Owners of private pools want the floor and walls cleaned without a hose or cable. A consumer brand needs a cordless tracked pool cleaner, made under contract and sold under several labels. The owner lowers it in by its handle, and it drives, scrubs, climbs and filters on its own. The owner then lifts it out full of water and empties the dirt from above, without tools. A hand control gives off and two cleaning modes, and a light shows that the cleaner is working. A worn brush must be replaceable with common hand tools.

It works in chlorinated or salt water and dries in full sun. It must sink, stay upright and grip plaster and tile.

The maker is a contract moulder of household appliances. It has no two-shot press and no plastic welding, and it assembles by hand.

| Target | Value |
|---|---|
| Volume | 30,000 a year |
| Length × width × height | at most 500 × 470 × 320 mm |
| Dry mass | at most 9.5 kg |
| Run on one charge | 3.5 h at 50 W |
| Pool | up to 300 m², 3 m deep |
| Sealing | IP68 |
| Filtered flow | at least 14 m³/h |
| Finest dirt held | 0.2 mm |
| Dirt held | at least 2 litres |
| Lift on the handle | 250 N |
| Safety | a 12 mm test finger can't reach the pump's rotor |
| Charger, existing | for 18.5 V lithium packs: 21 V, 3 A, 5.5 × 2.1 mm plug |
| Factory cost | at most 170 dollars |

---

**What the pool asks**

- Energy: 50 W × 3.5 h = 175 Wh.
- Pressure: 3 m of water is 0.3 bar. I size the dry parts for a 0.5 bar test.
- Lifting: 250 N on the grip, with the hull full.
- Climbing: on a wall the weight acts along the surface, so something else must press the tracks on.

**A flooded hull round one dry box**

| Choice | Taken | Rejected, and why |
|---|---|---|
| Dry room | box of 17.6 × 24.8 × 8.4 cm = 3.7 l in a flooded hull | sealed hull: about 15 l lifts 147 N, but 9.5 kg weighs only 93 N, so it floats |
| Battery | 5 × 4 cells of 3.5 Ah, 18.5 V × 14 Ah = 259 Wh | 2.5 Ah cells: 185 Wh, 2.5 h at the 74 W of full flow; 5 × 3 cells of 3.5 Ah: 194 Wh, 2.6 h |
| Brush drive | geared from the track wheels | its own motors: two more gearmotors, each with a sealed shaft, which add cost |
| Closing the box | screws and a sealing cord | welding: not available, and it would lock the battery in |
| Track tension | fixed axles, band stretched on | tensioner: more wet moving parts for a load of about 22 N in each run |

Basket, box and brush lie in line from rear to front, within the length limit. The handle bridges the deck and tops out at 290 mm.

**Sucking, straining and holding on**

Water enters a 160 × 30 mm slot, 16 mm above the floor, and passes a flap into the basket. It leaves through 180 micron mesh into the hull. An axial impeller blows it out through the top, so the same jet presses the robot to the wall.

The impeller is 61.4 mm across, with about 1.2 mm round its tips. From 35 W at 2,800 rpm I estimate only 12 m³/h and a jet of 5 to 6 N. Reaching 14 m³/h takes (14/12)³ × 35 = 56 W, and the close bars of the intake guard about 3 W more. So the pump has a 60 W motor, which gives 0.125 N m at 3,330 rpm, or 44 W at the shaft from 59 W, and seals for 3,500 rpm. With 15 W for the rest the robot draws 74 W, and 259 / 74 = 3.5 h. That leaves nothing to spare, so flow and run time must be tested together.

The guard lies 4 mm below the rotor. The test finger is 12 mm thick, but its tip is rounded to a radius of 2 mm, and gaps of 7 to 9 mm would let it through toward the blades. Five rings with gaps of 4.3 mm stop it about 2 mm deep in the 3 mm guard. They cover 26% of the intake, where three rings with 1.8 mm bars would cover 21%. I estimate that this costs 0.2 kPa at 3.9 l/s, or 0.8 W in the water, which is 3 W from the battery at 30% efficiency.

Two stainless ballast plates low down and two foam floats in the handle keep it upright. It should weigh about 3.5 N in water. The plates are 2 mm thick, as the 3.5 Ah cells add about 100 g; with 4 mm plates it would weigh about 4.5 N. Against 2.5 Ah cells and 4 mm plates, this puts the weight in water about 50 mm further forward (0.17 N m / 3.5 N), so whether it sinks level must be tested. At full speed drag adds 2 N in climbing, so even the 6.8 to 8.2 N jet of 14 m³/h would need a friction of 0.7 to 0.8. The controller therefore halves the speed when its tilt sensor finds the robot on a wall. Drag is then 0.5 N, which needs 0.5 to 0.6.

**One gearmotor per side for track and brush**

A 15-tooth pinion drives a 45-tooth ring on the wheel. An intermediate gear takes power from the same ring to the brush, which therefore turns the same way as the wheel and three times as fast. Its tips move at 8.2 rad/s × 43 mm = 0.35 m/s, against 0.19 m/s of travel, so they scrub and throw dirt back toward the slot. At wheel speed they would move at only 0.12 m/s.

| Per side, at the wheel | N m |
|---|---|
| Brush, 0.2 × 3 | 0.6 |
| Weight in water and drag, 5.5 N / 2 × 70 mm | 0.2 |
| Plain bearings | 0.15 |
| Needed | about 0.95 |
| Gearmotor, 0.8 × 3, less losses | 2.1 |

The driver's current limit allows 3.5 N m. That puts 104 N on a pinion tooth. Over 5.4 mm of full-height contact it is about 44 MPa, and 27 MPa at the rated 2.1 N m; acetal yields near 65. Repeated bending breaks it well below that, so the teeth's fatigue life has yet to be worked out.

The pinion runs in a bush of the track frame and floats on the motor shaft, with a cross pin for the torque. The shaft steadies its inner end with about 104 × 7 / 28 = 26 N. Wheels run in water on stainless stub axles with 0.2 mm of play, which saves sealed ball bearings.

**Keeping three shafts dry**

Each motor is screwed to a turned stainless housing with two lip seals. The housing clamps metal to metal through the box wall and passes motor heat to the water. Twenty screws shut the box. At 0.5 bar the lid pushes with 2,225 N, or 111 N a screw. A 3 mm cord in a 2.3 mm groove is squeezed by 23%.

**Lifting it out full**

The grip's liner is screwed to two ears on the body. Each cheek carries 125 N on one countersunk screw, which bears on about 11.5 mm² of its wall, so 11 MPa. Six screws join body and chassis. If the front two take everything, their threads see about 1.5 MPa of shear.

**Materials and moulds**

At 30,000 a year, moulds pay for nearly every plastic piece.

| Pieces | Material | Process and what it asks |
|---|---|---|
| Chassis, body, lid, front frame, handle liner, track frames, side covers | ASA, for the sun | injection moulding; walls mostly 2.5 mm, draft, slides for undercuts |
| Wheels, gears, latch, slider | acetal | injection moulding; tapered wheel bores, with axles turned to match |
| Tracks | TPU | moulded endless |
| Brush | ABS core, TPE sleeve | moulded separately, as there is no two-shot press; keyed together |
| Dry box and lid | PC-ABS V0 | injection moulding, ribbed against pressure |
| Basket | PP on polyester mesh | moulded over the mesh |
| Impeller, hinge arms | PBT-GF30 | injection moulding |
| Stub axles, seal housings | stainless 316 | turned |
| Ballast, clamp strips | stainless 316 | blanked |
| Latch spring | stainless 316, as 304 may pit in a salt pool | wound |
| Flaps | silicone | cut from sheet; those on the curved tail are moulded |
| Inlet and duct seals | foam | die-cut |

Motors, battery, shaft seals, bushes, connectors and screws are bought.

**Leads**

Battery and motor leads stay in the box. Only the charging lead and the lead for light and mode switch cross the wet hull, to sealed M12 plugs. They are 320 and 390 mm long, so they can be plugged in with the top standing beside the chassis. A magnet in the slider works sensors in the potted light bar, so the switch needs no hole in a dry room.

**Assembly and service**

The box is filled, shut and pressure-tested first, then takes the pump parts. Flaps, ballast, brush and track frames go on the chassis, then the box, gears, wheels, tracks and covers. The finished top goes on last, with six screws from below.

The owner pulls a latch, swings the lid and lifts the basket. A brush comes out sideways after the caps, side cover, wheels with track, gears and frame, with the body still shut.

**Check against the brief**

| Target | Verdict |
|---|---|
| 30,000 a year | processes chosen for it; line rate to be tested |
| Size | met: about 455 × 424 × 290 mm |
| Mass | met: 8.5 kg |
| 3.5 h at 50 W | met on paper: 5.2 h, and 3.5 h at the 74 W of full flow. All three motors at full rating draw 80 W, which gives 3.2 h; to be tested |
| 300 m², 3 m | 0.19 m/s × 0.297 m × 12,600 s sweeps about 710 m², less with walls climbed at half speed; real coverage and work at 3 m to be tested |
| IP68 | to be tested, once the box lid's bending at 0.5 bar is worked out |
| 14 m³/h | to be tested: about 14 estimated, with all the power that a 3.5 h run allows; if short, the impeller must gain efficiency |
| 0.2 mm dirt | met by the 0.18 mm mesh; leaks past it to be tested |
| 2 litres | met: about 2.7 |
| 250 N lift | to be tested: 11 MPa at the screw heads and 1.5 MPa in the threads are far below ASA's yield of about 40, but the ears and the grip's bending must be worked out first |
| Test finger | met on paper: the guard's 4.3 mm gaps stop the tip about 5 mm below the rotor. From above, the tip goes about 12 mm into openings of at most 10 mm, and the pump's shaft ends 21 mm down; to be tested with the finger |
| Charger | met: matching socket, five cells in series |
| Tool-free emptying, brush change | met: latch, lid and basket work by hand; the brush takes screwdrivers and hex keys |
| Hand control, light | met: a slider with three places, and a light bar |
| Chlorine, salt, sun | open: ASA and 316 are chosen for them, but chlorine and sun attack acetal, so its grade must be settled by ageing tests; the battery's heat in the sun is still to be calculated |
| Sink, stay upright, climb | all to be tested. The 3.5 N in water is only 4% of the weight, so masses and volumes must be summed beforehand. A slow climb needs a friction of 0.5 to 0.6, and wet glazed tile may not give even that; the tracks would then need a grippier compound |
| Cost | not costed, which must be done before release; shared brush drive, plain bearings and fixed axles serve it, while the 3.5 Ah cells and the 60 W motor cost more than weaker ones |

Other weak spots:

- The three seal housings are costly turned parts, kept for their heat path.
- The charging port's screws need a short driver.
- Pinion teeth need a wear test.

**A pump with no power to spare**

Three tests hold up the release: the finger at the guard, because blades can hurt; flow and run time together, because they share one battery to the last watt; and the climb on wet glazed tile, because its grip depends on the jet. The missing sums for the lift, the box lid, the pinion teeth, the weight in water and the cost hold it up too.

design.py (build123d, millimetres) builds the pieces and their assembly, and ends with product, the parts list, where each made piece names the folder of its shop programs. Its other words: bodies: what moves as one, the first standing still; joins: how the copies of a body hold; joints: a tree, each at 0 in the pose drawn; stops: copies that meet at the end of a range; couples: gears, screws, belts and cables; rolls: how it runs on the floor; springs: their two ends; cables: drawn only; order: each copy with the way it comes from, and how far; show: about six seconds of the product at work; along: threaded on before the wire is fixed; bends: pressed aside as the other moves; limbs: a latch, tab or flap that bends as part of its piece; yearly: how many are made in a year; spec: the ratings, loads, sizes and flows of such a product; drives: what moves each axis. Part 1 of 3:

FILE: design.py
"""Cordless tracked pool cleaner. +x is forward, +y its left side, z up."""

from functools import cache
from math import acos, atan2, cos, degrees, hypot, pi, radians, sin, sqrt, tan

from build123d import *


SIDES = (1, -1)  # left, right
WALL = 2.5
DRAFT = 1.0
LEAST_DRAFT = 0.6
SHUT_OFF = 3  # draft of faces along which the halves of a mould shut on each other
GAP = 0.3  # between pieces that show side by side
COVE = WALL / 2  # in the corner where two moulded walls meet
FAR = 400
PILOT = {2.2: 1.7, 2.9: 2.3, 3.5: 2.8}  # for thread-forming screws
CLEAR = {2.2: 2.5, 2.9: 3.2, 3.5: 3.8}


def polar(radius, angle, centre=(0, 0)):
    return (centre[0] + radius * cos(radians(angle)), centre[1] + radius * sin(radians(angle)))


def bearing(a, b):
    return degrees(atan2(b[1] - a[1], b[0] - a[0]))


# ---- Running gear: axes as (x, z); sizes across are measured outward from the chassis' side
HALF_WIDTH = 163
FRONT_AXLE = (165, 75)
REAR_AXLE = (-165, 42)
AXLE_SPAN = hypot(FRONT_AXLE[0] - REAR_AXLE[0], FRONT_AXLE[1] - REAR_AXLE[1])
AXLE_LINE = bearing(REAR_AXLE, FRONT_AXLE)
TRACK_R = FRONT_AXLE[1]  # over the ribs, at the drive wheel
STEP_DOWN = FRONT_AXLE[1] - REAR_AXLE[1]  # every radius is so much less at the idler
TRACK_SPAN = (3.5, 48.5)
BAND_R = (68.5, 71.8)
TRACK_PITCH_R = 70.4
TRACK_RIBS = 36
TRACK_TEETH = 72
TRACK_STRETCH = 0.8  # both wheels are so much larger than the moulded band: 0.5% of its length, about 22 N in each run
TRACK_TOOTH = (8.6, 6.2, 3.5)  # root, tip, height
TEETH_END = 41
GUIDE_SPAN, GUIDE_R = (21, 24), 62  # the rib that keeps the track on
WHEEL_TEETH, IDLER_TEETH = 32, 17
RIM_SPAN, RIM_PARTING = (24.5, 40.5), 26  # the teeth lead in up to the parting
HUB_SPAN = (16.4, 37.7)
HUB_BORE = 12
RUNNING_PLAY = 0.2
LEAD_IN = 0.6
AXLE_SPAN_ACROSS = (5.7, 38)
AXLE_HEX, AXLE_TAPPED = 12, 12  # the hexagon keeps it from turning; M5 at both ends
SOCKET_TOP = 16.2
FRAME_R = 64
FRAME_BEAD_R, FRAME_BEAD_ANGLES, FRAME_BEAD = 60.5, (2, 96), (3.6, 1.4)  # on the inner face, round the drive wheel
FRAME_SCREWS = [(-128, 45), (-30, 60), (30, 48), (88, 95), (128, 44)]  # from outside, so that a brush is changed with the body shut
FRAME_BOSS = (7.6, 10)
BODY_GATE_X, BODY_GATE_POCKET = -20, (22, 10, 0.7)  # the frame clears the scar of the body's gate
COVER_R, COVER_FACE, COVER_FIELD = 68, 49, 46
COVER_BORDER = (10, 15)
CAP_D = {"front": 33, "rear": 29}
CAP_FLAT = 1.1  # cut off the cap above each barb

# ---- Gears
MODULE = 1.5
RING_TEETH, SMALL_TEETH = 45, 15
BACKLASH = 0.25
GEAR_SPAN = (6, 14)
RING_SPAN = (6.6, 14.6)
RING_CENTRES = MODULE * (RING_TEETH + SMALL_TEETH) / 2
SMALL_CENTRES = MODULE * SMALL_TEETH
GEAR_SLEEVE, GEAR_SLEEVE_AT = (8, 10, 9), 5.5  # steel, on the intermediate gear's post
JOURNAL, BUSH_D, BUSH_FLANGE, BUSH_LENGTH = 16, 18, (24, 1), {"pinion": 5, "brush": 12}  # ISO 3547 flanged bushes
THRUST = GEAR_SPAN[0] - 0.3

# ---- Brush
BRUSH_AXIS, BRUSH_PRESS = (204, 43), 0.5  # the floor bends each row of fins back by so much as it passes under the axis
BRUSH_R, BRUSH_DRUM_R = BRUSH_AXIS[1] + BRUSH_PRESS, 29
BRUSH_SPAN = (2.5, 152.5)
FIN_ROWS, FINS_IN_ROW, FIN_SLIT = 18, 9, 1.2
FIN_THICK = (1.4, 0.9)  # root, tip: a row presses with under 3 N, so the tracks keep their grip under water
CORE_D, CORE_KEYS, CORE_HEX, CORE_SHOULDER, SLEEVE_STRETCH = 53, 6, 10, 1.5, 0.55
POD_R = 29
SUPPORT_SCREWS, SUPPORT_JOURNAL = (126, 144), 15

MOTOR_AXIS = (FRONT_AXLE[0] - RING_CENTRES, FRONT_AXLE[1])
BRUSH_REACH = hypot(BRUSH_AXIS[0] - FRONT_AXLE[0], BRUSH_AXIS[1] - FRONT_AXLE[1])
BETWEEN_ANGLE = bearing(FRONT_AXLE, BRUSH_AXIS) + degrees(acos((RING_CENTRES**2 + BRUSH_REACH**2 - SMALL_CENTRES**2) / (2 * RING_CENTRES * BRUSH_REACH)))
BETWEEN_AXIS = polar(RING_CENTRES, BETWEEN_ANGLE, FRONT_AXLE)

# ---- Body and lid: the back climbs toward the handle, and so do its seams
CLIMB = 11
SEAM_Z = 95  # between chassis and body, at x = 0
LID_SEAM_Z = 159
TAIL, TAIL_LEAN, TAIL_EDGE_R = (-196, 57), 7, 6
BACK_SECTION = dict(half=162.8, side=124.4, peak=142, shoulder=26, crown=1100)  # heights square to the seam
HUMP_SECTION = dict(half=139, side=95, peak=111, shoulder=28, crown=900)
HUMP_KNEE, HUMP_KNEE_R, HUMP_LEAN = 131, 100, 15  # above its knee the tail wall leans further, in under the lid's brow
FACET_SECTION, FACET_OUT = dict(half=149, side=120, peak=135, shoulder=20, crown=1000), 2.5  # the lid's undercut facet, carried on so far outside the tail
LID_EDGE, LID_EDGE_LEAN, LID_CORNER_R = (-20.5, 215), 7, 25
DECK_Z = 215
DECK = [(-140, 202), (-88, 203, 60), (10, 209.5, 80), (56, DECK_Z, 80)]
RECESS_HALF, RECESS_END, RECESS_R, RECESS_LEAN, RECESS_RAMP, RECESS_BLEND = 126, -110, 20, 11, 50, 2
CREASE_X, PANEL_SLOPE = 111, 50
NOSE_HALF = 140
GRILLE_D = 69
FINGER = dict(half=55.5, wall=-169, floor=151, fall=2, blend=3)
BODY_PILLARS = [(-156, 148, 78), (-65, 148, 98), (61, 148, 121)]  # x, y, height at which body and chassis meet

# ---- Front: places as (across, up the panel from the crease); depths out of the panel
PANEL_FOOT = -132
RIM_OUT, FRAME_BACK = 3.5, -65.4
HANDLE_TOP, HANDLE_REAR = 290, 19
TEAL_ROWS = [(RIM_OUT, 146, -139, 33), (-30, 157, -140, 36), (-72, 162.7, -141.5, 38)]  # depth, half width, foot, corner radius
TEAL_OPENING = (134, -128, 85, 22)  # half width, foot, top, corner radius
TEAL_SCREWS = [(154.5, -47), (154.5, 26)]
LEDGE = (190, 91)  # the chassis' front lip, under the teal frame
SILL_X, LEDGE_CORNER = 179.5, [(177, 112), (164, 140), (135, 152)]  # the lip closes the hull up to the frame's lower edge
TEAL_RETURN = (7, 1.8)  # depth and thickness of the lip that turns in round the liner
GRIP_HALF, GRIP_EDGE_R, GRIP_CEILING, GRIP_KNEE_R = 131, 4, 266, 12
GRIP_X, GRIP_Z, GRIP_R, GRIP_ENDS = 37, 259, 16.5, (129, 14)  # the round swelling under the handle: middle, underside, radius; half length and radius of its ends
LINER_GATE_POCKET = (160.5, 50, 10, 5)  # the teal frame clears the scar of the liner's gate: across, up the panel, length, depth
GRIP_RIBS, FLOAT_Z = (-90, -30, 30, 90), 266
LINER_BACK, CHEEK_FLARE = 4.5, (15, 2, 20)  # the liner's front edge lies so far behind the panel, and flares out to it at the foot: from, to, radius
FLOAT, FLOAT_R = (20, 216, 10), 3  # two in the handle keep it upright under water
CHEEK_SCREW = (52.5, 229.5)
CHEEK_SINK, EAR_Y = 7.2, GRIP_HALF + WALL + 0.25
LIGHT_AT, LIGHT_SIZE = -40, (202, 7.5)
TRAY_AT, TRAY_SIZE, TRAY_BACK = -31, (216, 42), -15
LIGHT_BOARD, LIGHT_BOARD_R, LIGHT_BOARD_FACE, LIGHT_PLUG = (208, 34), 2, -8.4, (20, 2)
SLIDER_AT, SLIDER_TRAVEL, SLIDER_KNOB = (90.5, -86), 16, (16, 34)
SLIDER_STEM, DETENT_Z, DETENT_REACH = (12.5, 5), 206.4, 24
DETENT_THICK, DETENT_DEPTH, DETENT_PRELOAD = 1.4, 2, 0.4  # about 7 N to shift
SLIDER_SCREWS, MAGNET_AHEAD, MAGNET = (-3.5, 3.5), 11.3, (8, 3)

# ---- Lid hinge and latch
HINGE, LID_OPENS = (-1, 213), 107
LID_SWING = 0.8  # more gap at the front edge, which swings over the body's
ARM_Y, ARM_THICK, ARM_R, ARM_FOOT_Z, ARM_FOOT = 145, 5, (29.5, 36.5), 195, 5
ARM_SCREWS, ARM_SPOKE = (-49, -65), 299
ARM_SLOT_Z, SHUTTER = 171.5, (2, 10)  # a shutter on each arm closes its slot while the lid is shut
BRACKET_SHEET, BRACKET_Z, BRACKET_WIDTH, BRACKET_SCREWS = 2, 198.5, 14, (112, 124)
BRACKET_Y = ARM_Y - ARM_THICK / 2 - 0.5  # its outer face
BRACKET_END, PIN_HOLE, HINGE_PIN = BRACKET_SCREWS[0] - 6 - BRACKET_Y, 3.2, (5, 6)
TAB_HALF, TAB_SPAN, TAB_ARCH = 55, (165, 188), 1.2
TAB_CORNER_R, TAB_EDGE_R = 5, 1
LATCH_PIVOT, LATCH_PIN, LATCH_OPENS = (-175.3, 184), 4, 12
LATCH_SPRING_X, LATCH_SPRING_SPAN = -163, (177, 185.5)
SPRING_D, SPRING_WIRE, SPRING_COILS, SPRING_FREE = 6, 0.6, 4, 11
KEEPER_TOP, KEEPER_HALF, KEEPER_SCREW = 181.9, 65, (-165, 50)
CATCH_Z, CATCH_SPAN, CATCH_DEPTH = 168.3, (33, 51), 2.2  # one at each end of the tab, which leaves the middle to the fingers
HOOK_TIP = LATCH_PIVOT[0] - 0.2  # all of the hook bears behind the pivot, so a pull on the lid shuts it

# ---- Charging port, on the left flank
PORT_AT = (15, 165)
PORT_R, PORT_HEIGHT, PORT_SCREW_R = (23, 18), 11, 17
CUP_BORE, CUP_FLOOR, SOCKET_POTTED = 14, (2, 4.5), -13
CAP_R, CAP_TOP, CAP_LUG_AT, CAP_TURN = 13.5, 23.5, 21, 69
CAP_LUG, CAP_NOTCH = 6, 6.5

# ---- The two flaps under the tail: suction shuts them, and they let the water out as the robot is lifted
TAIL_FLAP_AT, TAIL_FLAP, TAIL_FLAP_R = (70, 43.5), (98, 15), 2  # as (y, z)
TAIL_WINDOWS, TAIL_WINDOW, TAIL_WINDOW_Z = (-31, 0, 31), (28, 6), 41
STUDS, STUD_Z, STUD_D, STUD_BARB = (-42, -14, 14, 42), 48, 3, 0.7

# ---- Chassis
FLOOR_Z, TAIL_R = 16, 43
PILLAR_REACH = HALF_WIDTH - 4.2  # above the rim the pillars stay inside the body's wall
HOOD_R = 48
INLET_X, INLET = -102, (30, 160)
INLET_SEAL, INLET_RIM = (3, 10, 5), 2  # open-cell foam round the inlet (from the throat, wide, thick); a rim under the basket presses 30% into it
DRAIN_AT, DRAIN, DRAIN_STRIP_X = (-139, 112), (20, 40), -121
SPRUE_PAD = (-20, 0, FLOOR_Z - 3)
FLAP_THICK, STRIP, STRIP_R, STRIP_SCREWS = 1.5, (9, 46, 1), 2, (-18, 18)
FLAP_COLLAR = (5, 1.2)  # each strip is screwed down on two, and squeezes its flap by a fifth
BALLAST_X, BALLAST, BALLAST_R, BALLAST_Z = (-170, -38), (20, 200, 2), 5, 40
BALLAST_SCREWS, BALLAST_HOLE = (-55, 55), 4.8

# ---- Dry box and pump
BOX_X, BOX_HALF, BOX_R, BOX_WALL, BOX_COVE = (-27, 149), 124, 10, 3, 1.5
BOX_Z = dict(ribs=27, feet=38, bottom=50, rim=120, top=134)
BOX_FLANGE, BOX_SCREW_OUT, BOX_FLANGE_THICK = 13, 8, 4.4
BOX_SCREW_PITCH, BOX_BOSS_DEPTH, BOX_BOSS_TIE = 38, 13, 2.2  # close screws in tied bosses keep the cord squeezed when the lid bulges
LID_FLANGE_ROOT, LID_FLANGE_SLOPE = 3.5, 20  # the lid's flange thins toward its wall, where a lump would sink
BOX_FEET = [(x, y) for x in (-5, 125) for y in (95, -95)]
BOX_SCREWS = [(x, k * BOX_SCREW_PITCH) for x in (BOX_X[0] - BOX_SCREW_OUT, BOX_X[1] + BOX_SCREW_OUT) for k in range(-3, 4)]
BOX_SCREWS += [(x, side * (BOX_HALF + BOX_SCREW_OUT)) for x in (-8, 41, 90) for side in SIDES]
CORD_D, GROOVE = 3, (3.8, 2.3)
MOTOR_FACE, MOTOR_PAD, MOTOR_SHAFT_END = 119.5, 123.8, 150
MOTOR_SCREW_R, MOTOR_PILOT, SHAFT_D, SHAFT_FLAT = 15.5, 12, 6, 2.5  # 37 mm gearmotor face: M3 on a 31 mm circle
SEAL = (16, 7)  # shaft seal 6 x 16 x 7; two on each shaft, with grease between them
HOUSING_SPIGOT, HOUSING_FLANGE, HOUSING_BOSS, HOUSING_FLOOR = (24, MOTOR_PAD - MOTOR_FACE), (44, 4), 22, 3
HOUSING_HOLE = 3.2
HOUSING_SEAL, HOUSING_GROOVE, HOUSING_PAD = (38, 2), (2.7, 1.5), 47
BOX_RIBS, LID_RIBS, LID_RIB_HEIGHT = (14, 42, 70, 106), (28, 52, 76), 20
SEALING_WASHER = (7.5, 1)
BATTERY_X, BATTERY = 60, (72, 192, 40)
DESICCANT, DESICCANT_R = (40, 60, 6), 2  # on the box's floor, under the pump motor
STRAP_SHEET, STRAP_WIDTH, STRAP_FOOT_Z, STRAP_SCREW_Y = 2, 20, 65, 107
BOARD_X, BOARD, BOARD_R, BOARD_THICK, BOARD_SCREWS, BOARD_Z = 82, (100, 140), 3, 1.6, (88, 128), 121.6
SOCKET_AT, PLUG_OUTLET, LEAD_D, WIRES_D = (-6, 102), (24, 25), 4, 3
DUCT_SPAN, DUCT_BORE, DUCT_EAR_R, DUCT_EARS = (156, 205), 64, 44, (0, 110, -110)
DUCT_FLANGE, DUCT_SEAL, DUCT_SEAL_SQUEEZE = (80, 3), (70.4, 80, 5), 1.3
GUARD_THICK, GUARD_RINGS, GUARD_BAR = 3, (6.4, 12.1, 17.7, 23.4, 29), 1.4  # gaps of 4.3 mm stop the test finger's tip within the guard
GRILLE_WEBS, GRILLE_EYE = (DUCT_BORE / 2, 19.5), 6  # these show on top
IMPELLER_SPAN, IMPELLER_D, BLADES, BLADE_SWEEP, BLADE_ROOT = (160, 176), 61.4, 3, 75, 5
BLADE_PITCH, BLADE_THICK, BLADE_CAMBER = (54, 29), (3.6, 2), 0.3  # at root and tip; the pitch is less by the camber at the nose, and more at the tail
BLADE_FOIL = (0.2, 0.84, 0.98, 1, 0.96, 0.88, 0.76, 0.58, 0.3)  # shares of the thickness, in even steps from nose to tail
NUT_SEAT = IMPELLER_SPAN[1] + 0.15  # the nut clamps the shaft's shoulder, not the plastic

# ---- Filter basket
BASKET_X, BASKET, BASKET_SPAN = INLET_X, (106, 226), (24, 160)
BASKET_WALL, BASKET_R, BASKET_DRAFT, BASKET_FLANGE = 2, 14, 1.2, 4
MESH_SPAN, MESH_THICK = (30, 148), 0.3
CHIMNEY_TOP, INLET_STRIP_AT = 58, (INLET_X + 13.5, 45)
CLIP_WIDTH, CLIP_TOP, TONGUE_Z, TONGUE = 24, 190, 180, (2.6, 6.5)  # a thumb bends a clip outward with 5 N to free the cover
BASKET_GRIP_TOP, GRIP_SLOT = 196, (84, 22)

SLOPE = Plane(origin=(0, 0, SEAM_Z), x_dir=(0, 1, 0), z_dir=(cos(radians(CLIMB)), 0, sin(radians(CLIMB))))
TAIL_PLANE = Plane(origin=(TAIL[0], 0, TAIL[1]), x_dir=(0, 1, 0), z_dir=(cos(radians(TAIL_LEAN)), 0, -sin(radians(TAIL_LEAN))))
PANEL = Plane(origin=(CREASE_X, 0, DECK_Z), x_dir=(0, 1, 0), z_dir=(sin(radians(PANEL_SLOPE)), 0, cos(radians(PANEL_SLOPE))))
UP, DOWN = (0, 0, 1), (0, 0, -1)


# ======================================================================== drawing aids


def outline(corners, inset=0.0):
    """A closed wire through corners (u, v) or (u, v, radius), moved inward by inset."""
    points = [Vector(c[0], c[1]) for c in corners]
    sense = 1 if sum(a.cross(b).Z for a, b in zip(points, points[1:] + points[:1])) > 0 else -1
    bends = []
    for k, corner in enumerate(corners):
        come, go = (points[k] - points[k - 1]).normalized(), (points[(k + 1) % len(points)] - points[k]).normalized()
        turn = atan2(come.cross(go).Z, come.dot(go))
        inward = Vector(-(come + go).Y, (come + go).X).normalized() * sense
        tip = points[k] + inward * (inset / cos(turn / 2))
        convex = 1 if turn * sense > 0 else -1
        if len(corner) > 2:
            radius = max(corner[2] - convex * inset, 0.3)
            leg = radius * abs(tan(turn / 2))
            bends.append((tip - come * leg, tip + inward * (convex * radius * (1 / cos(turn / 2) - 1)), tip + go * leg))
        else:
            bends.append((tip,))
    edges = []
    for bend, following in zip(bends, bends[1:] + bends[:1]):
        if len(bend) > 1:
            edges.append(Edge.make_three_point_arc(*bend))
        if (following[0] - bend[-1]).length > 1e-6:
            edges.append(Edge.make_line(bend[-1], following[0]))
    return Wire(edges)


def oblong(length, width, radius=0, at=(0, 0)):
    """Corners of a rectangle; a radius of half its width makes it a slot."""
    return [(at[0] + u * length / 2, at[1] + v * width / 2, *([radius] if radius else [])) for u, v in ((-1, -1), (1, -1), (1, 1), (-1, 1))]


def between(x0, x1, y0, y1, radius=0):
    return oblong(abs(x1 - x0), abs(y1 - y0), radius, ((x0 + x1) / 2, (y0 + y1) / 2))


def tapered(first, second, start, end, plane=Plane.XY):
    return Solid.make_loft([first.moved(plane.offset(start).location), second.moved(plane.offset(end).location)], ruled=True)


def prism(corners, start, end, draft=0.0, inset=0.0, plane=Plane.XY):
    """An outline drawn out from start to end along the plane's normal, narrowing by its draft."""
    if draft:
        return tapered(outline(corners, inset), outline(corners, inset + abs(end - start) * tan(radians(draft))), start, end, plane)
    return Solid.extrude(Face(outline(corners, inset)).moved(plane.offset(start).location), plane.z_dir * (end - start))


def across(corners, y0=-FAR / 2, y1=FAR / 2, draft=0.0, inset=0.0):
    """A side view, in (x, z), drawn out from y0 to y1."""
    return prism(corners, -y0, -y1, draft, inset, Plane.XZ)


def rod(diameter, start, end, at=(0, 0), draft=0.0, plane=Plane.XY):
    """A round boss or hole from start to end along the plane's normal, narrowing by its draft."""
    base = Plane(plane.from_local_coords((*at, start)), x_dir=plane.x_dir, z_dir=plane.z_dir * (1 if end > start else -1))
    if draft:
        return Solid.make_cone(diameter / 2, diameter / 2 - abs(end - start) * tan(radians(draft)), abs(end - start), base)
    return Solid.make_cylinder(diameter / 2, abs(end - start), base)


def rod_across(diameter, y0, y1, at, draft=0.0):
    return rod(diameter, -y0, -y1, at, draft, Plane.XZ)


def rib(a, b, root, top, thick=1.6):
    """A drafted rib from point a to point b."""
    way = bearing(a, b)
    return prism([polar(thick / 2, way + turn, p) for p, turn in ((a, 90), (a, -90), (b, -90), (b, 90))], root, top, LEAST_DRAFT)


def turned(corners):
    """A section in (radius, z), revolved about z."""
    return Solid.revolve(Face(outline(corners)).moved(Plane.XZ.location), 360, Axis.Z)


def both_sides(*shapes):
    return [*shapes, *(shape.mirror(Plane.XZ) for shape in shapes)]


def ring_of(shape, count):
    return [shape.rotate(Axis.Z, 360 * k / count) for k in range(count)]


def creases(form, where=None, inward=False):
    """The edges at which a form's faces meet at an angle: those that stand out, or those that lie in."""
    beside, found = {}, []
    for face in form.faces():
        for edge in face.edges():
            beside.setdefault(edge, []).append(face)
    for edge, faces in beside.items():
        if where is None or where(edge):
            middle = edge.center()
            first, second = faces[0].normal_at(middle), faces[-1].normal_at(middle)
            if first.get_angle(second) > 30 and form.solid().is_inside(middle + (first - second).normalized() * 0.1) == inward:
                found.append(edge)
    return found


def coved(form, where=None, inward=False, radius=COVE):
    """A moulding's hollow with its corners rounded; inward, its outer form with the corners filled."""
    return form.fillet(radius, creases(form, where, inward))


def seam_z(x, level=SEAM_Z):
    return level + x * tan(radians(CLIMB))


def tail_x(z):
    return TAIL[0] + (z - TAIL[1]) * tan(radians(TAIL_LEAN))


def on_panel(up, out=0.0):
    """(x, z) of a place on the front panel."""
    point = PANEL.from_local_coords((0, up, out))
    return (point.X, point.Z)


def frame_back_x(z):
    """The slanting rear edge of the teal frame."""
    return CREASE_X + (FRAME_BACK - PANEL.z_dir.Z * (z - DECK_Z)) / PANEL.z_dir.X


def flank_y(x, z):
    return BACK_SECTION["half"] - SLOPE.to_local_coords(Vector(x, 0, z)).Y * tan(radians(DRAFT))


HUMP_PLANE = Plane(origin=(tail_x(HUMP_KNEE), 0, HUMP_KNEE), x_dir=(0, 1, 0), z_dir=(cos(radians(HUMP_LEAN)), 0, -sin(radians(HUMP_LEAN))))
FLANK_NORMAL = (Vector(0, 1, 0) + SLOPE.y_dir * tan(radians(DRAFT))).normalized()
PORT = Plane((PORT_AT[0], flank_y(*PORT_AT), PORT_AT[1]), x_dir=Vector(1, 0, 0) - FLANK_NORMAL * FLANK_NORMAL.X, z_dir=FLANK_NORMAL)


# ======================================================================== the outer form; each takes the inset of the face that is wanted


def arch(inset, half, side, peak, shoulder, crown):
    """A crowned section with leaning flanks that runs up the slope."""
    lean, skirt = tan(radians(DRAFT)), -70
    section = [(half - skirt * lean, skirt), (half - side * lean, side, shoulder), (0, peak, crown), (side * lean - half, side, shoulder), (skirt * lean - half, skirt)]
    return prism(section, -260, 220, inset=inset, plane=SLOPE)


@cache
def back_form(inset):
    form = arch(inset, **BACK_SECTION).split(TAIL_PLANE.offset(inset), Keep.TOP)
    tail = form.faces().filter_by(Axis(TAIL_PLANE.origin, TAIL_PLANE.z_dir)).sort_by(Axis.X)[0]
    return form.fillet(TAIL_EDGE_R - inset, tail.edges().sort_by(Axis.Z)[1:])


def frame_edge():
    """The rear edge of the teal frame, in (x, z) from the top down."""
    knee = HANDLE_REAR + 1
    knee_z = DECK_Z + (FRAME_BACK - PANEL.z_dir.X * (knee - CREASE_X)) / PANEL.z_dir.Z
    return [(HANDLE_REAR - 0.5, 340), (knee, knee_z, 25), (frame_back_x(0), 0)]


def behind_frame(inset):
    return across([*frame_edge(), (frame_back_x(0), -60), (-FAR, -60), (-FAR, 340)], inset=inset)


def ahead_of_frame(inset):
    return across([*frame_edge(), (FAR, 0), (FAR, 340)], inset=inset)


def lid_edge_x(z):
    return LID_EDGE[0] + (z - LID_EDGE[1]) * tan(radians(LID_EDGE_LEAN))


def lid_zone(inset):
    """All that lies above the lid's seam and behind its front edge."""
    lean = tan(radians(LID_EDGE_LEAN))
    corner_z = seam_z(LID_EDGE[0] - LID_EDGE[1] * lean, LID_SEAM_Z) / (1 - lean * tan(radians(CLIMB)))
    return across([(-300, seam_z(-300, LID_SEAM_Z)), (lid_edge_x(corner_z), corner_z, LID_CORNER_R), (lid_edge_x(340), 340), (-300, 340)], inset=inset)


def above_deck(inset=0.0):
    return across([*DECK, (FAR, DECK_Z), (FAR, 360), (DECK[0][0], 360)], inset=inset)


@cache
def recess(wall):
    """The shallow tray that runs from a ramp in the middle of the lid forward through the handle."""
    low, high = 197, 240

    def plan(rise):
        out = wall + rise * tan(radians(RECESS_LEAN))
        rear = RECESS_END - (wall + rise * sin(radians(RECESS_RAMP))) / cos(radians(RECESS_RAMP))
        return outline(between(rear, 200, -RECESS_HALF - out, RECESS_HALF + out, RECESS_R + out))

    return tapered(plan(0), plan(high - low), low, high) & above_deck(-wall)


@cache
def recessed_back(inset):
    """The back with its recess, whose rim is blended on the outside."""
    form = (back_form(inset) & behind_frame(inset + GAP / 2)) - recess(inset)
    if inset:
        return form
    on_both = lambda point: all(shape.shell().distance_to(point) < 1e-3 for shape in (back_form(0), recess(0)))
    return form.fillet(RECESS_BLEND, [e for e in form.edges() if on_both(e @ 0.5)])


def finger_recess(wall):
    half, back, floor, fall = FINGER["half"], FINGER["wall"], FINGER["floor"], radians(FINGER["fall"])
    plan = [(-230, -half - 1), (back, -half, 4), (back, half, 4), (-230, half + 1)]
    form = prism(plan, floor - 6, 200, -DRAFT, -wall).split(Plane((back, 0, floor - wall), z_dir=(-sin(fall), 0, cos(fall))), Keep.TOP)
    return form.fillet(FINGER["blend"] + wall, form.faces().sort_by(Axis.Z)[0].edges().sort_by(Axis.X)[1:])


def basket_plan(out=0.0):
    return oblong(BASKET[0] + 2 * out, BASKET[1] + 2 * out, BASKET_R + out, (BASKET_X, 0))


def basket_well(wall):
    return prism(basket_plan(BASKET_FLANGE + 1), BASKET_SPAN[1] - wall, 215, -DRAFT, -wall)


def hump(inset):
    """The part of the body that rises into the lid, with the arched top of the tail wall."""
    knee_x, top = tail_x(HUMP_KNEE), 260
    side_view = [(tail_x(-40), -40), (-10, -40), (-10, top), (knee_x + (top - HUMP_KNEE) * tan(radians(HUMP_LEAN)), top), (knee_x, HUMP_KNEE, HUMP_KNEE_R)]
    return arch(inset, **HUMP_SECTION) & across(side_view, inset=inset)


@cache
def body_form(inset):
    back = recessed_back(inset) - lid_zone(-inset - GAP).translate((LID_SWING, 0, 0))
    nose = prism(between(12, 260, -NOSE_HALF, NOSE_HALF), DECK_Z + 1, 60, -DRAFT, inset).split(PANEL.offset(-inset), Keep.BOTTOM) - above_deck(-inset)
    return back + hump(inset) + nose - basket_well(inset) - finger_recess(inset)


def tongue_plan():
    return between(-NOSE_HALF, NOSE_HALF, PANEL_FOOT, 0, 26)


def body_zone():
    """All that lies above the body's lower edge, with the tongue of the front panel."""
    last = -104
    x, z = on_panel(last)
    drop = (z - seam_z(x)) / (PANEL.z_dir.Z - PANEL.z_dir.X * tan(radians(CLIMB)))
    over_seam = across([(-300, seam_z(-300)), on_panel(last, -drop), on_panel(last, 200), (FAR, 340), (-300, 340)])
    return over_seam + prism(tongue_plan(), -WALL, 200, plane=PANEL)


@cache
def teal_form(inset):
    """A loft out of the panel: it widens toward the rear, and its top is level."""
    wires = []
    for depth, half, foot, radius in TEAL_ROWS:
        top = (HANDLE_TOP - inset - DECK_Z - PANEL.z_dir.Z * depth) / PANEL.y_dir.Z
        wires.append(outline(between(inset - half, half - inset, foot + inset, top, radius - inset)).moved(PANEL.offset(depth).location))
    form = Solid.make_loft(wires)
    return form.split(PANEL.offset(RIM_OUT - inset - 0.7), Keep.BOTTOM) if inset else form


def teal_zone():
    return ahead_of_frame(GAP / 2).split(Plane.XY.offset(LEDGE[1] + GAP), Keep.TOP)


@cache
def handle_form(inset):
    """All that lies ahead of the frame's rear edge, less the opening for the hand, with the grip's swelling."""
    half, _, top, radius = TEAL_OPENING
    lip = half - GRIP_HALF  # at the front the opening follows the teal frame's, so far inside it
    knee = on_panel(top - lip, (GRIP_CEILING - on_panel(top - lip)[1]) / PANEL.z_dir.Z)
    far = on_panel(top - lip, 70)
    side_view = [(0, GRIP_CEILING), (*knee, GRIP_KNEE_R), far, (260, far[1]), (260, 150), (0, 150)]
    hand = across(side_view, inset=-inset) & prism(between(-50, 300, -GRIP_HALF, GRIP_HALF), DECK_Z - 30, 360, LEAST_DRAFT, -inset - 0.45)
    corners = [e for e in hand.edges() if e.center().Z > 250 and e.center().X < far[0] and abs(e.center().Y) > 100 and e.bounding_box().size.X > 1]
    form = ahead_of_frame(inset + GAP / 2).split(Plane.XY.offset(DECK_Z - 12), Keep.TOP) - hand.fillet(radius - lip + inset, corners)
    rear = behind_frame(-inset - GAP / 2)
    mouth = [e for e in form.edges() if abs((e @ 0.5).Y) < 140 and DECK_Z - 11 < (e @ 0.5).Z < GRIP_CEILING + 10 and rear.distance_to(e @ 0.5) < 1e-4]
    r, end, end_r = GRIP_R - inset, GRIP_ENDS[0] - inset, GRIP_ENDS[1] - inset
    swelling = turned([(0, -end), (r, -end, end_r), (r, end, end_r), (0, end)]).moved(Plane((GRIP_X, 0, GRIP_Z + GRIP_R), UP, (0, 1, 0)).location)
    return form.fillet(GRIP_EDGE_R - inset, mouth) + swelling


def behind_liner_edge():
    """The liner ends behind the teal frame's rim; each cheek flares forward at its foot, to the front panel's crease."""
    start, end, radius = CHEEK_FLARE
    front = [on_panel(-150, -0.05), on_panel(end, -0.05), (*on_panel(start, -LINER_BACK), radius), on_panel(200, -LINER_BACK)]
    return across([*front, (-FAR, front[-1][1]), (-FAR, front[0][1])])


# ======================================================================== body, lid and handle


def body_pillar_bores():
    return both_sides(*(rod(4.6, z + 12, 200, (x, y), -LEAST_DRAFT) for x, y, z in BODY_PILLARS))


def hinge_slots():
    return both_sides(prism(between(-37, -12, ARM_Y - ARM_THICK / 2 - 1, ARM_Y + ARM_THICK / 2 + 1), ARM_SLOT_Z, 230) & back_form(WALL))


def slider_pocket(wall=0.0):
    return prism(oblong(SLIDER_KNOB[0] + 0.6, SLIDER_KNOB[1] + SLIDER_TRAVEL + 1, SLIDER_KNOB[0] / 2 + 0.3, SLIDER_AT), DECK_Z - WALL - wall, DECK_Z + 1 - wall, inset=-wall)


def front_holes(start=-4, end=1):
    """The light slot and the holes for the teal frame's screws."""
    slot = prism(oblong(*LIGHT_SIZE, LIGHT_SIZE[1] / 2, (0, LIGHT_AT)), start, end, plane=PANEL)
    return [slot, *both_sides(*(prism(oblong(CLEAR[2.9], CLEAR[2.9] + 0.4, 0, at), FRAME_BACK + start, FRAME_BACK + end, plane=PANEL) for at in TEAL_SCREWS))]


def port_holes(start=-4, end=1):
    return [rod(20, start, end, plane=PORT), *(rod(CLEAR[2.9], start, end, (side * PORT_SCREW_R, 0), plane=PORT) for side in SIDES)]


def duct_collar():
    """Its outside and its bore. It hangs from the deck round the duct and stands on the duct's seal, so that the jet is not drawn back into the hull"""
    foot = DUCT_SPAN[0] + DUCT_FLANGE[1] + DUCT_SEAL[2] - DUCT_SEAL_SQUEEZE
    bore = rod(GRILLE_D + 1.7, foot, DECK_Z, draft=LEAST_DRAFT) & body_form(WALL)
    return rod(GRILLE_D + 6.1, foot, DECK_Z, draft=-LEAST_DRAFT), coved(bore, lambda edge: edge.center().Z > foot + 1)


def make_body():
    ear_x, ear_z = CHEEK_SCREW
    over_seam = lambda edge: edge.center().Z > seam_z(edge.center().X)
    collar, collar_bore = duct_collar()
    with BuildPart() as body:
        add(coved(body_form(0), over_seam, inward=True) - coved(body_form(WALL) - collar, over_seam) - collar_bore)
        add(body_zone(), mode=Mode.INTERSECT)
        # pillars down to the chassis, and bosses for the hinge brackets
        add(both_sides(*(rod(8.4, z, 190, (x, y), -LEAST_DRAFT) & body_form(1) for x, y, z in BODY_PILLARS)))
        fillet(creases(body.part, lambda edge: abs(abs(edge.center().Y) - BODY_PILLARS[0][1]) < 5 and edge.center().X < 70 and edge.center().Z < 180, inward=True), COVE)
        tie = rib((HINGE[0], BRACKET_SCREWS[0] - 8), (HINGE[0], BRACKET_SCREWS[1]), DECK_Z - 7.5, BRACKET_Z, 2)
        add(both_sides(tie, *(rod(6.2, BRACKET_Z, DECK_Z - 7.5, (HINGE[0], y), -DRAFT) for y in BRACKET_SCREWS)))
        # ears that the handle hangs the robot by
        ear = across([(ear_x - 16, 211), (ear_x + 22, 213), (ear_x + 5, ear_z + 5, 4), (ear_x - 7, ear_z + 5, 4)], EAR_Y - 1, EAR_Y + 4)
        ear &= prism(between(0, 100, EAR_Y - 0.17, EAR_Y + 2.9), 213.5, 240, LEAST_DRAFT) + prism(between(0, 100, EAR_Y - 0.17, EAR_Y + 2.9), 211.5, 213.5)
        add(both_sides(ear, rod_across(7.6, EAR_Y + 1, EAR_Y + 14, CHEEK_SCREW, DRAFT)))
        # the ledges that the latch hooks under
        edge = HOOK_TIP - CATCH_DEPTH
        root = FINGER["wall"] + 1
        ledge = across([(edge, CATCH_Z), (root + 6, CATCH_Z), (root + 2, CATCH_Z + 3), (edge + 1.2, CATCH_Z + 3), (edge, CATCH_Z + 0.8)], *CATCH_SPAN)
        add(both_sides(ledge))
        # the slider's pocket, and its notched rails
        add(slider_pocket(WALL).split(Plane.XY.offset(DECK_Z - 1), Keep.BOTTOM))
        add([rib((SLIDER_AT[0], SLIDER_AT[1] + side * 11), (SLIDER_AT[0], SLIDER_AT[1] + side * 37), DECK_Z - 2, DETENT_Z, 2.4) for side in SIDES])
        places = [SLIDER_AT[1] + k * SLIDER_TRAVEL / 2 for k in (-1, 0, 1)]
        mouth = SLIDER_TRAVEL / 4  # the notches meet, so it can't rest between two modes
        notches = [prism([(y - mouth, DETENT_Z - 0.1), (y + mouth, DETENT_Z - 0.1), (y, DETENT_Z + DETENT_DEPTH)], SLIDER_AT[0] - 3, SLIDER_AT[0] + 3, plane=Plane.YZ) for y in (p + side * DETENT_REACH for p in places for side in SIDES)]
        slot = prism(oblong(SLIDER_STEM[0] + 0.5, SLIDER_STEM[1] + SLIDER_TRAVEL, 0, SLIDER_AT), DECK_Z - 6, DECK_Z - 1)
        ticks = [prism(oblong(2.5, 1, 0, (SLIDER_AT[0] + 11.5, y)), DECK_Z - 0.3, DECK_Z + 1) for y in places]
        add([slider_pocket(), *notches, *ticks], mode=Mode.SUBTRACT)
        # openings
        basket_mouth = prism(basket_plan(0.5), BASKET_SPAN[1] - 4, BASKET_SPAN[1] + 1)
        outlet = rod(GRILLE_D - 0.4, 190, 220, draft=-DRAFT)
        add([slot, basket_mouth, outlet, *hinge_slots(), *front_holes(), *port_holes(), *body_pillar_bores()], mode=Mode.SUBTRACT)
        pilots = [rod(PILOT[3.5], z, z + 13, (x, y)) for x, y, z in BODY_PILLARS]
        pilots += [rod(PILOT[2.9], BRACKET_Z, BRACKET_Z + 8.2, (HINGE[0], y)) for y in BRACKET_SCREWS]
        add(both_sides(*pilots, rod_across(PILOT[3.5], EAR_Y - 1, EAR_Y + 15, CHEEK_SCREW)), mode=Mode.SUBTRACT)
    return body.part


def tab_top(side_gap=0.0, top_gap=0.0):
    """Corners of the tab's upper edge, which follows the lid's crown."""
    half, top = TAB_HALF + side_gap, TAB_SPAN[1] + top_gap
    return [(half, top - TAB_ARCH), (0, top + TAB_ARCH, BACK_SECTION["crown"]), (-half, top - TAB_ARCH)]


def tab_notch():
    return prism([(-TAB_HALF - 0.9, 150), (TAB_HALF + 0.9, 150), *tab_top(0.5, 1.2)], -260, LATCH_PIVOT[0] + 1.5, plane=Plane.YZ)


def hump_room():
    """What the lid leaves free round the body's hump."""
    return arch(-GAP - 0.2, **HUMP_SECTION)


@cache
def facet(inset):
    """The hollow under the lid's brow: its rear wall falls in to the body's, deepest beside the tab, and fades out toward the skirts."""
    rims = []
    for section, plane in ((FACET_SECTION, TAIL_PLANE.offset(-FACET_OUT)), (HUMP_SECTION, HUMP_PLANE)):
        form = arch(0, **section).split(plane, Keep.TOP).split(Plane.XY.offset(HUMP_KNEE - 13), Keep.TOP)
        rims.append(form.faces().filter_by(Axis(plane.origin, plane.z_dir)).sort_by(Axis.X)[0].outer_wire())
    return Solid.make_loft(rims, ruled=True).translate((inset, 0, 0))


@cache
def lid_form(inset):
    return recessed_back(inset) - facet(inset)


def make_lid():
    pivot_x, pivot_z = LATCH_PIVOT
    on_top = lambda edge: edge.center().Z > 195 and edge.center().X < 15
    with BuildPart() as lid:
        add(coved(lid_form(0), on_top, inward=True) - coved(lid_form(WALL), on_top))
        add(lid_zone(GAP), mode=Mode.INTERSECT)
        add([hump_room(), tab_notch(), rod(GRILLE_D + 0.6, 195, 220, draft=DRAFT)], mode=Mode.SUBTRACT)
        # bosses for the hinge arms and the latch keeper, and ribs that close on the latch
        bosses = [((x, ARM_Y), ARM_FOOT_Z) for x in ARM_SCREWS] + [(KEEPER_SCREW, KEEPER_TOP)]
        inside = both_sides(*(rod(6.2, z, 230, at, -DRAFT) for at, z in bosses))
        inside += both_sides(rib((pivot_x - 3.5, TAB_HALF + 3.5), (pivot_x + 2, TAB_HALF + 3.5), 205, pivot_z + LATCH_PIN / 2 + 0.15, 2.2))
        inside.append(rib((LATCH_SPRING_X - 4, 0), (LATCH_SPRING_X + 4, 0), 205, TAB_SPAN[1] - 0.14, 2))
        inside += both_sides(rib((ARM_SCREWS[0] + 7, ARM_Y), (ARM_SCREWS[1] - 6, ARM_Y), 230, ARM_FOOT_Z, 2.6))
        # a rib that keeps the basket down
        over_grip = Plane(origin=(BASKET_X, 0, BASKET_GRIP_TOP + 0.5), z_dir=SLOPE.y_dir)
        inside.append(rib((BASKET_X - 7, 0), (BASKET_X + 7, 0), 215, 180, 2.2).split(over_grip, Keep.TOP))
        add([feature & recessed_back(1) for feature in inside])
        add(both_sides(*(rod(PILOT[2.9], z, z + 12.5, at) for at, z in bosses)), mode=Mode.SUBTRACT)
    return lid.part


def liner_gate_pocket():
    y, up, length, deep = LINER_GATE_POCKET
    return prism(between(y - 4, y, up - length / 2, up + length / 2), FRAME_BACK - 1, FRAME_BACK + deep, DRAFT, plane=PANEL)


def make_teal_frame():
    half, foot, top, radius = TEAL_OPENING
    opening = between(-half, half, foot, top, radius)
    with BuildPart() as frame:
        add(teal_form(0))
        fillet(frame.faces().sort_by(Axis(PANEL.origin, PANEL.z_dir))[-1].edges(), 2)
        add(coved(teal_form(WALL), lambda edge: PANEL.to_local_coords(edge.center()).Z > 0), mode=Mode.SUBTRACT)
        depth, thick = TEAL_RETURN
        add(prism(opening, 1, -depth, DRAFT, -thick, PANEL) & above_deck(GAP))
        add([prism(opening, 1.2, -depth - 1, -LEAST_DRAFT, plane=PANEL), tapered(outline(opening), outline(opening, -6), 1.2, RIM_OUT + 0.2, PANEL)], mode=Mode.SUBTRACT)
        # screw bosses, each tied to the flank by a web
        for y, up in TEAL_SCREWS:
            boss = rod(5.8, FRAME_BACK, -5, (y, up), -LEAST_DRAFT, PANEL) + prism(between(y, y + 12, up - 1, up + 1), FRAME_BACK, -5, -LEAST_DRAFT, plane=PANEL)
            add(both_sides(boss & teal_form(1)))
        add(teal_zone(), mode=Mode.INTERSECT)
        add(liner_gate_pocket(), mode=Mode.SUBTRACT)
        add(both_sides(*(rod(PILOT[2.9], FRAME_BACK - 1, FRAME_BACK + 19, at, plane=PANEL) for at in TEAL_SCREWS)), mode=Mode.SUBTRACT)
    return frame.part


def liner_moulding():
    with BuildPart() as liner:
        add(handle_form(0) - handle_form(WALL))
        # ribs in the grip, which carry the floats
        add([rib((GRIP_X - GRIP_R, y), (GRIP_X + GRIP_R, y), GRIP_Z, FLOAT_Z) & handle_form(1) for y in GRIP_RIBS])
        for zone in (above_deck(0.1), behind_liner_edge(), teal_form(WALL + GAP)):
            add(zone, mode=Mode.INTERSECT)
    return liner.part


def make_handle_liner():
    sink = rod_across(CHEEK_SINK + 2, GRIP_HALF - 1, GRIP_HALF + 2, CHEEK_SCREW, 45)
    with BuildPart() as liner:
        add(liner_moulding())
        add(both_sides(sink + rod_across(CLEAR[3.5], GRIP_HALF, EAR_Y + 1, CHEEK_SCREW)), mode=Mode.SUBTRACT)
    return liner.part


def make_handle_float():
    with BuildPart() as block:
        with BuildSketch():
            RectangleRounded(*FLOAT[:2], FLOAT_R)
        extrude(amount=FLOAT[2])
    return block.part


# ======================================================================== lid hinge and latch


def make_hinge_arm():
    """A gooseneck about its pivot; z runs across the robot."""
    inner, outer = ARM_R
    foot_top = ARM_FOOT_Z - HINGE[1]
    foot = between(ARM_SCREWS[1] - 5 - HINGE[0], -27, foot_top - ARM_FOOT, foot_top)
    wall_x = lambda z: lid_edge_x(z) + LID_SWING - HINGE[0]
    knee, top = HINGE[1] - 8, HINGE[1] - 1
    face = [(wall_x(ARM_SLOT_Z) - 0.6, ARM_SLOT_Z - 0.5 - HINGE[1]), (wall_x(ARM_SLOT_Z + 5), ARM_SLOT_Z + 5 - HINGE[1]), (wall_x(knee), knee - HINGE[1]), (wall_x(knee), top - HINGE[1])]
    shutter = face + [(x - SHUTTER[0], z) for x, z in face[::-1]]
    with BuildPart() as arm:
        with BuildSketch() as side_view:
            Circle(outer)
            Circle(inner, mode=Mode.SUBTRACT)
            Polygon((0, 0), (-70, foot_top), (-70, -70), polar(80, ARM_SPOKE), align=None, mode=Mode.INTERSECT)
            Polygon((-70, foot_top), (0, foot_top), (0, 10), (-70, 10), align=None, mode=Mode.SUBTRACT)
            with Locations(polar((inner + outer) / 4, ARM_SPOKE)):
                SlotCenterToCenter((inner + outer) / 2, outer - inner, rotation=ARM_SPOKE)
            Polygon((ARM_SCREWS[0] - HINGE[0] + 3.5, foot_top - ARM_FOOT), polar(outer, 249), polar(inner + 1, 225), (-30, foot_top - 1), align=None)
            Circle(4.4)
            Circle(HINGE_PIN[0] / 2 + 0.1, mode=Mode.SUBTRACT)
            fillet(side_view.vertices().sort_by_distance((*polar(inner, ARM_SPOKE - 7), 0))[0], 8)
        extrude(amount=ARM_THICK / 2, both=True)
        add([prism(section, 0, side * half, LEAST_DRAFT) for side in SIDES for section, half in ((foot, 4), (shutter, SHUTTER[1] / 2))])
        add(arm_holes(), mode=Mode.SUBTRACT)
    return arm.part


def arm_holes(start=-ARM_FOOT - 1):
    foot_top = ARM_FOOT_Z - HINGE[1]
    return [rod_across(CLEAR[2.9], foot_top + start, foot_top + 0.5, (x - HINGE[0], 0)) for x in ARM_SCREWS]

def make_hinge_bracket():
    """Origin under the pivot, on top of the foot; +y is outward."""
    t, rise, end = BRACKET_SHEET, HINGE[1] - BRACKET_Z, BRACKET_END
    with BuildPart() as bracket:
        add(prism([(end, -t), (0, -t, 2 * t), (0, rise), (-t, rise), (-t, 0, t), (end, 0)], -BRACKET_WIDTH / 2, BRACKET_WIDTH / 2, plane=Plane.YZ))
        with BuildSketch(Plane.XZ):
            with Locations((0, rise)):
                Circle(BRACKET_WIDTH / 2)
        extrude(amount=t)
        add([rod_across(PIN_HOLE, -3, 1, (0, rise)), *(rod(CLEAR[2.9], -3, 1, (0, y - BRACKET_Y)) for y in BRACKET_SCREWS)], mode=Mode.SUBTRACT)
    return bracket.part


def tab_hollow():
    """Between the cheeks, and open below for the fingers."""
    foot = TAB_SPAN[0] - 10
    return prism([(-TAB_HALF, foot), (TAB_HALF, foot), *tab_top()], LATCH_PIVOT[0], TAIL[0], SHUT_OFF, WALL, Plane.YZ).split(TAIL_PLANE.offset(WALL), Keep.TOP)


def make_latch():
    """Its face is in line with the lid's brow, so it stands out of the facet on two cheeks."""
    x, z = LATCH_PIVOT
    low, high = TAB_SPAN
    with BuildPart() as latch:
        add(prism([(-TAB_HALF, low, TAB_CORNER_R), (TAB_HALF, low, TAB_CORNER_R), *tab_top()], x, TAIL[0], DRAFT, plane=Plane.YZ))
        split(bisect_by=TAIL_PLANE, keep=Keep.TOP)
        fillet(latch.faces().sort_by(Axis.X)[0].edges(), TAB_EDGE_R)
        add(tab_hollow(), mode=Mode.SUBTRACT)
        # two hooks, the spring's arm and the pivots
        top = CATCH_Z - 0.25
        hook = prism(between(CATCH_SPAN[0] + 2, CATCH_SPAN[1] - 2, low + 0.15, top), tail_x(CATCH_Z) + 1.5, HOOK_TIP, LEAST_DRAFT, plane=Plane.YZ)
        lead_in = across([(HOOK_TIP - 1.4, low), (HOOK_TIP + 0.2, low), (HOOK_TIP + 0.2, top - 0.3)])
        add(both_sides(hook - lead_in))
        add(prism(between(-7, 7, LATCH_SPRING_SPAN[1] - 0.15, high - 0.02), tail_x(high) + 1.5, LATCH_SPRING_X + 5, LEAST_DRAFT, plane=Plane.YZ))
        lug = prism(between(TAB_HALF - WALL, TAB_HALF, z - 2.6, z + 2.6), x, x + 2.4, DRAFT, plane=Plane.YZ)
        add(both_sides(lug, rod_across(LATCH_PIN, TAB_HALF - 1, TAB_HALF + 6, LATCH_PIVOT)))
    return latch.part


def make_latch_keeper():
    x = LATCH_PIVOT[0]
    rear, notch, front, half = x - 1.2, x + 4.5, LATCH_SPRING_X + 12, KEEPER_HALF
    inner = TAB_HALF + 0.4
    seat = LATCH_SPRING_SPAN[0]
    with BuildPart() as keeper:
        plan = [(rear, inner), (rear, half, 2), (front, half, 4), (front, -half, 4), (rear, -half, 2), (rear, -inner), (notch, -inner), (notch, inner)]
        add(prism(plan, KEEPER_TOP - WALL, KEEPER_TOP))
        add(both_sides(prism(between(x + LATCH_PIN / 2 + 0.15, notch + 0.5, inner + 0.2, TAB_HALF + 7), KEEPER_TOP, KEEPER_TOP + 3.8, DRAFT)))
        add([rod(10.4, KEEPER_TOP - 1, seat - 2, (LATCH_SPRING_X, 0), DRAFT), rib((front - 2.5, 4 - half), (front - 2.5, half - 4), KEEPER_TOP - 1, KEEPER_TOP + 9, 2)])
        fillet(creases(keeper.part, lambda edge: edge.center().X > notch + 1, inward=True), 1)
        add(rod(6.5, seat, KEEPER_TOP + 1, (LATCH_SPRING_X, 0), -DRAFT), mode=Mode.SUBTRACT)
        add(both_sides(rod(CLEAR[2.9], KEEPER_TOP - 4, KEEPER_TOP + 1, KEEPER_SCREW)), mode=Mode.SUBTRACT)
    return keeper.part


def make_latch_spring():
    with BuildPart() as spring:
        with BuildSketch():
            Circle(SPRING_D / 2)
            Circle(SPRING_D / 2 - SPRING_WIRE, mode=Mode.SUBTRACT)
        extrude(amount=LATCH_SPRING_SPAN[1] - LATCH_SPRING_SPAN[0])
    return spring.part


# ======================================================================== mode slider and light bar


def make_mode_slider():
    """Origin on the pocket's floor."""
    drop = DECK_Z - WALL - DETENT_Z + 0.15
    with BuildPart() as slider:
        with BuildSketch():
            SlotOverall(SLIDER_KNOB[1], SLIDER_KNOB[0], rotation=90)
        extrude(amount=2.3)
        add(prism(oblong(SLIDER_KNOB[0] - 1, 3.2, 1.5), 2.3, 7.5, 4))
        add(prism(oblong(*SLIDER_STEM), 0, -drop, LEAST_DRAFT))
        add([rod(PILOT[2.2], -drop, 0.6, (x, 0)) for x in SLIDER_SCREWS], mode=Mode.SUBTRACT)
    return slider.part


def make_slider_detent():
    """A leaf whose two noses press into the notches of the rails."""
    with BuildPart() as leaf:
        with BuildSketch():
            RectangleRounded(6, 2 * DETENT_REACH + 5, 1)
            RectangleRounded(SLIDER_STEM[0] + 1, 7, 1)
            with Locations(*((x, 0) for x in SLIDER_SCREWS)):
                Circle(CLEAR[2.2] / 2, mode=Mode.SUBTRACT)
        extrude(amount=-DETENT_THICK)
        nose = [(-2.3, -0.2), (2.3, -0.2), (0, DETENT_DEPTH + DETENT_PRELOAD + 0.85, 1)]
        add([prism([(side * DETENT_REACH + c[0], *c[1:]) for c in nose], -2.5, 2.5, plane=Plane.YZ) for side in SIDES])
    return leaf.part


def make_magnet_carrier():
    with BuildPart() as carrier:
        with BuildSketch():
            with Locations((MAGNET_AHEAD / 2 - 1, 0)):
                SlotOverall(MAGNET_AHEAD + 13, 11)
            with Locations(*((x, 0) for x in SLIDER_SCREWS)):
                Circle(CLEAR[2.2] / 2, mode=Mode.SUBTRACT)
        extrude(amount=-2)
        with BuildSketch(Plane.XY.offset(-2)):
            with Locations((MAGNET_AHEAD, 0)):
                Circle(MAGNET[0] / 2 + 1.2)
                Circle(MAGNET[0] / 2 + 0.1, mode=Mode.SUBTRACT)
        extrude(amount=-MAGNET[1], taper=DRAFT)
    return carrier.part


def tray_plan():
    return oblong(*TRAY_SIZE, 4, (0, TRAY_AT))


def light_board_plan():
    return oblong(*LIGHT_BOARD, LIGHT_BOARD_R, (0, TRAY_AT))


def make_light_window():
    """The lens that fills the panel's slot, with the tray behind it; z is out of the panel."""
    back = -WALL - 0.05
    with BuildPart() as window:
        add(prism(tray_plan(), back, TRAY_BACK, -DRAFT))
        add(prism(oblong(LIGHT_SIZE[0] - 0.6, LIGHT_SIZE[1], LIGHT_SIZE[1] / 2, (0, LIGHT_AT)), back, 0, inset=0.15))
        add(prism(tray_plan(), back - 2, TRAY_BACK - 1, -DRAFT, 2), mode=Mode.SUBTRACT)
        # a closed seat for the board, which keeps the resin off the lamps
        add(prism(light_board_plan(), back - 2, LIGHT_BOARD_FACE, DRAFT) - prism(light_board_plan(), back - 2, LIGHT_BOARD_FACE, -DRAFT, 1.4))
    return window.part


def make_light_board():
    with BuildPart() as board:
        with BuildSketch():
            RectangleRounded(*LIGHT_BOARD, LIGHT_BOARD_R)
        extrude(amount=BOARD_THICK)
    return board.part


def make_light_potting():
    back = -WALL - 0.05
    with BuildPart() as resin:
        add(prism(tray_plan(), back - 2, TRAY_BACK - 1, -DRAFT, 2))
        add([prism(oblong(FAR, FAR), TRAY_BACK + 0.5, TRAY_BACK - 2), prism(light_board_plan(), back, LIGHT_BOARD_FACE - BOARD_THICK)], mode=Mode.SUBTRACT)
        add(rod(LEAD_D, back, TRAY_BACK, (LIGHT_PLUG[0], TRAY_AT + LIGHT_PLUG[1])), mode=Mode.SUBTRACT)
    return resin.part


# ======================================================================== charging port; z is out of the flank


def port_hollow():
    return turned([(0, -1), (PORT_R[0] - 1.8, -1), (PORT_R[1] - 1.3, PORT_HEIGHT - 2), (0, PORT_HEIGHT - 2)])


def port_mouth():
    """The opening for the cap, with a notch for each lug."""
    return rod(2 * CAP_R - 0.1, CUP_FLOOR[0], 12, draft=-SHUT_OFF) + prism(oblong(CAP_NOTCH, 2 * CAP_R + 3.7), CUP_FLOOR[0], 12, -SHUT_OFF)


def make_charge_port():
    with BuildPart() as port:
        add(turned([(0, 0), (PORT_R[0], 0), (PORT_R[1], PORT_HEIGHT, 1), (0, PORT_HEIGHT)]))
        add([port_hollow(), port_mouth()], mode=Mode.SUBTRACT)
        # the dry cup for the socket stands on a floor, carried by two walls whose ends stop the lugs at their notches
        within = turned([(0, 0), (PORT_R[0] - 0.5, 0), (PORT_R[1] - 0.5, PORT_HEIGHT), (0, PORT_HEIGHT)])
        quarter = prism(between(-PORT_R[0], 1.5, 0, PORT_R[0]), CUP_FLOOR[0], PORT_HEIGHT - 1.5, -LEAST_DRAFT)
        drum = rod(2 * CAP_R + 4.2, CUP_FLOOR[0], PORT_HEIGHT - 1.5, draft=-DRAFT) + prism(oblong(CAP_NOTCH + 4, 2 * PORT_R[0]), CUP_FLOOR[0], PORT_HEIGHT - 1.5, -DRAFT)
        add(ring_of((quarter & drum & within) - port_mouth(), 2))
        add([rod(CUP_BORE + 4.4, CUP_FLOOR[0], 17, draft=DRAFT), port_mouth().split(Plane.XY.offset(CUP_FLOOR[1]), Keep.BOTTOM)])
        add(ring_of(rod(5.8, 0, PORT_HEIGHT - 1.5, (PORT_SCREW_R, 0), -LEAST_DRAFT) & within, 2))
        bore = turned([(0, CUP_FLOOR[1]), (CUP_BORE / 2 - 0.09, CUP_FLOOR[1]), (CUP_BORE / 2 + 0.03, 16.2), (CUP_BORE / 2 + 0.6, 17.2), (0, 17.2)])
        add([bore, rod(8.2, 0, 5), *(rod(PILOT[2.9], 0, 7.8, (side * PORT_SCREW_R, 0), LEAST_DRAFT) for side in SIDES)], mode=Mode.SUBTRACT)
    return port.part


def make_charge_cap():
    foot = 6.5
    with BuildPart() as cap:
        add(turned([(0, foot), (CAP_R, foot), (CAP_R - 0.3, CAP_TOP, 1.5), (0, CAP_TOP)]))
        flute = rod(2.4, 15, CAP_TOP + 1, polar(CAP_R + 0.2, 15), -DRAFT)
        add([rod(2 * CAP_R - 4.4, foot - 1, CAP_TOP - WALL, draft=DRAFT), *ring_of(flute, 12)], mode=Mode.SUBTRACT)
        wing = across([(CAP_R - 1.5, PORT_HEIGHT + 0.6), (PORT_R[0] + 1, PORT_HEIGHT + 0.6), (PORT_R[0] + 1, PORT_HEIGHT + 3), (CAP_R - 1.5, CAP_TOP - 0.5)], -2, 2) & prism(oblong(60, 2.6), PORT_HEIGHT + 0.6, 25, DRAFT)
        add(ring_of(wing, 2))
        # bayonet lugs, and the collar that closes the O-ring's groove
        lug = prism(between(CAP_R - 1, CAP_R + 1.6, -CAP_LUG / 2, CAP_LUG / 2), foot, PORT_HEIGHT - 2.2).rotate(Axis.Z, CAP_LUG_AT)
        add([*ring_of(lug, 2), rod(CUP_BORE - 0.3, CAP_TOP - 1, 15.2, draft=LEAST_DRAFT) - rod(10.9, CAP_TOP - WALL, 15, draft=-LEAST_DRAFT)])
        add(rod(CLEAR[2.9], 19, 25), mode=Mode.SUBTRACT)
    return cap.part


def make_cap_plug():
    with BuildPart() as plug:
        with BuildSketch(Plane.XY.offset(11)):
            Circle(CUP_BORE / 2 - 0.2)
        extrude(amount=1.5)
        with BuildSketch(Plane.XY.offset(12.5)):
            Circle(5.4)
        extrude(amount=CAP_TOP - WALL - 12.5, taper=LEAST_DRAFT)
        add(rod(PILOT[2.9], CAP_TOP - WALL, 12.5, draft=LEAST_DRAFT), mode=Mode.SUBTRACT)
    return plug.part
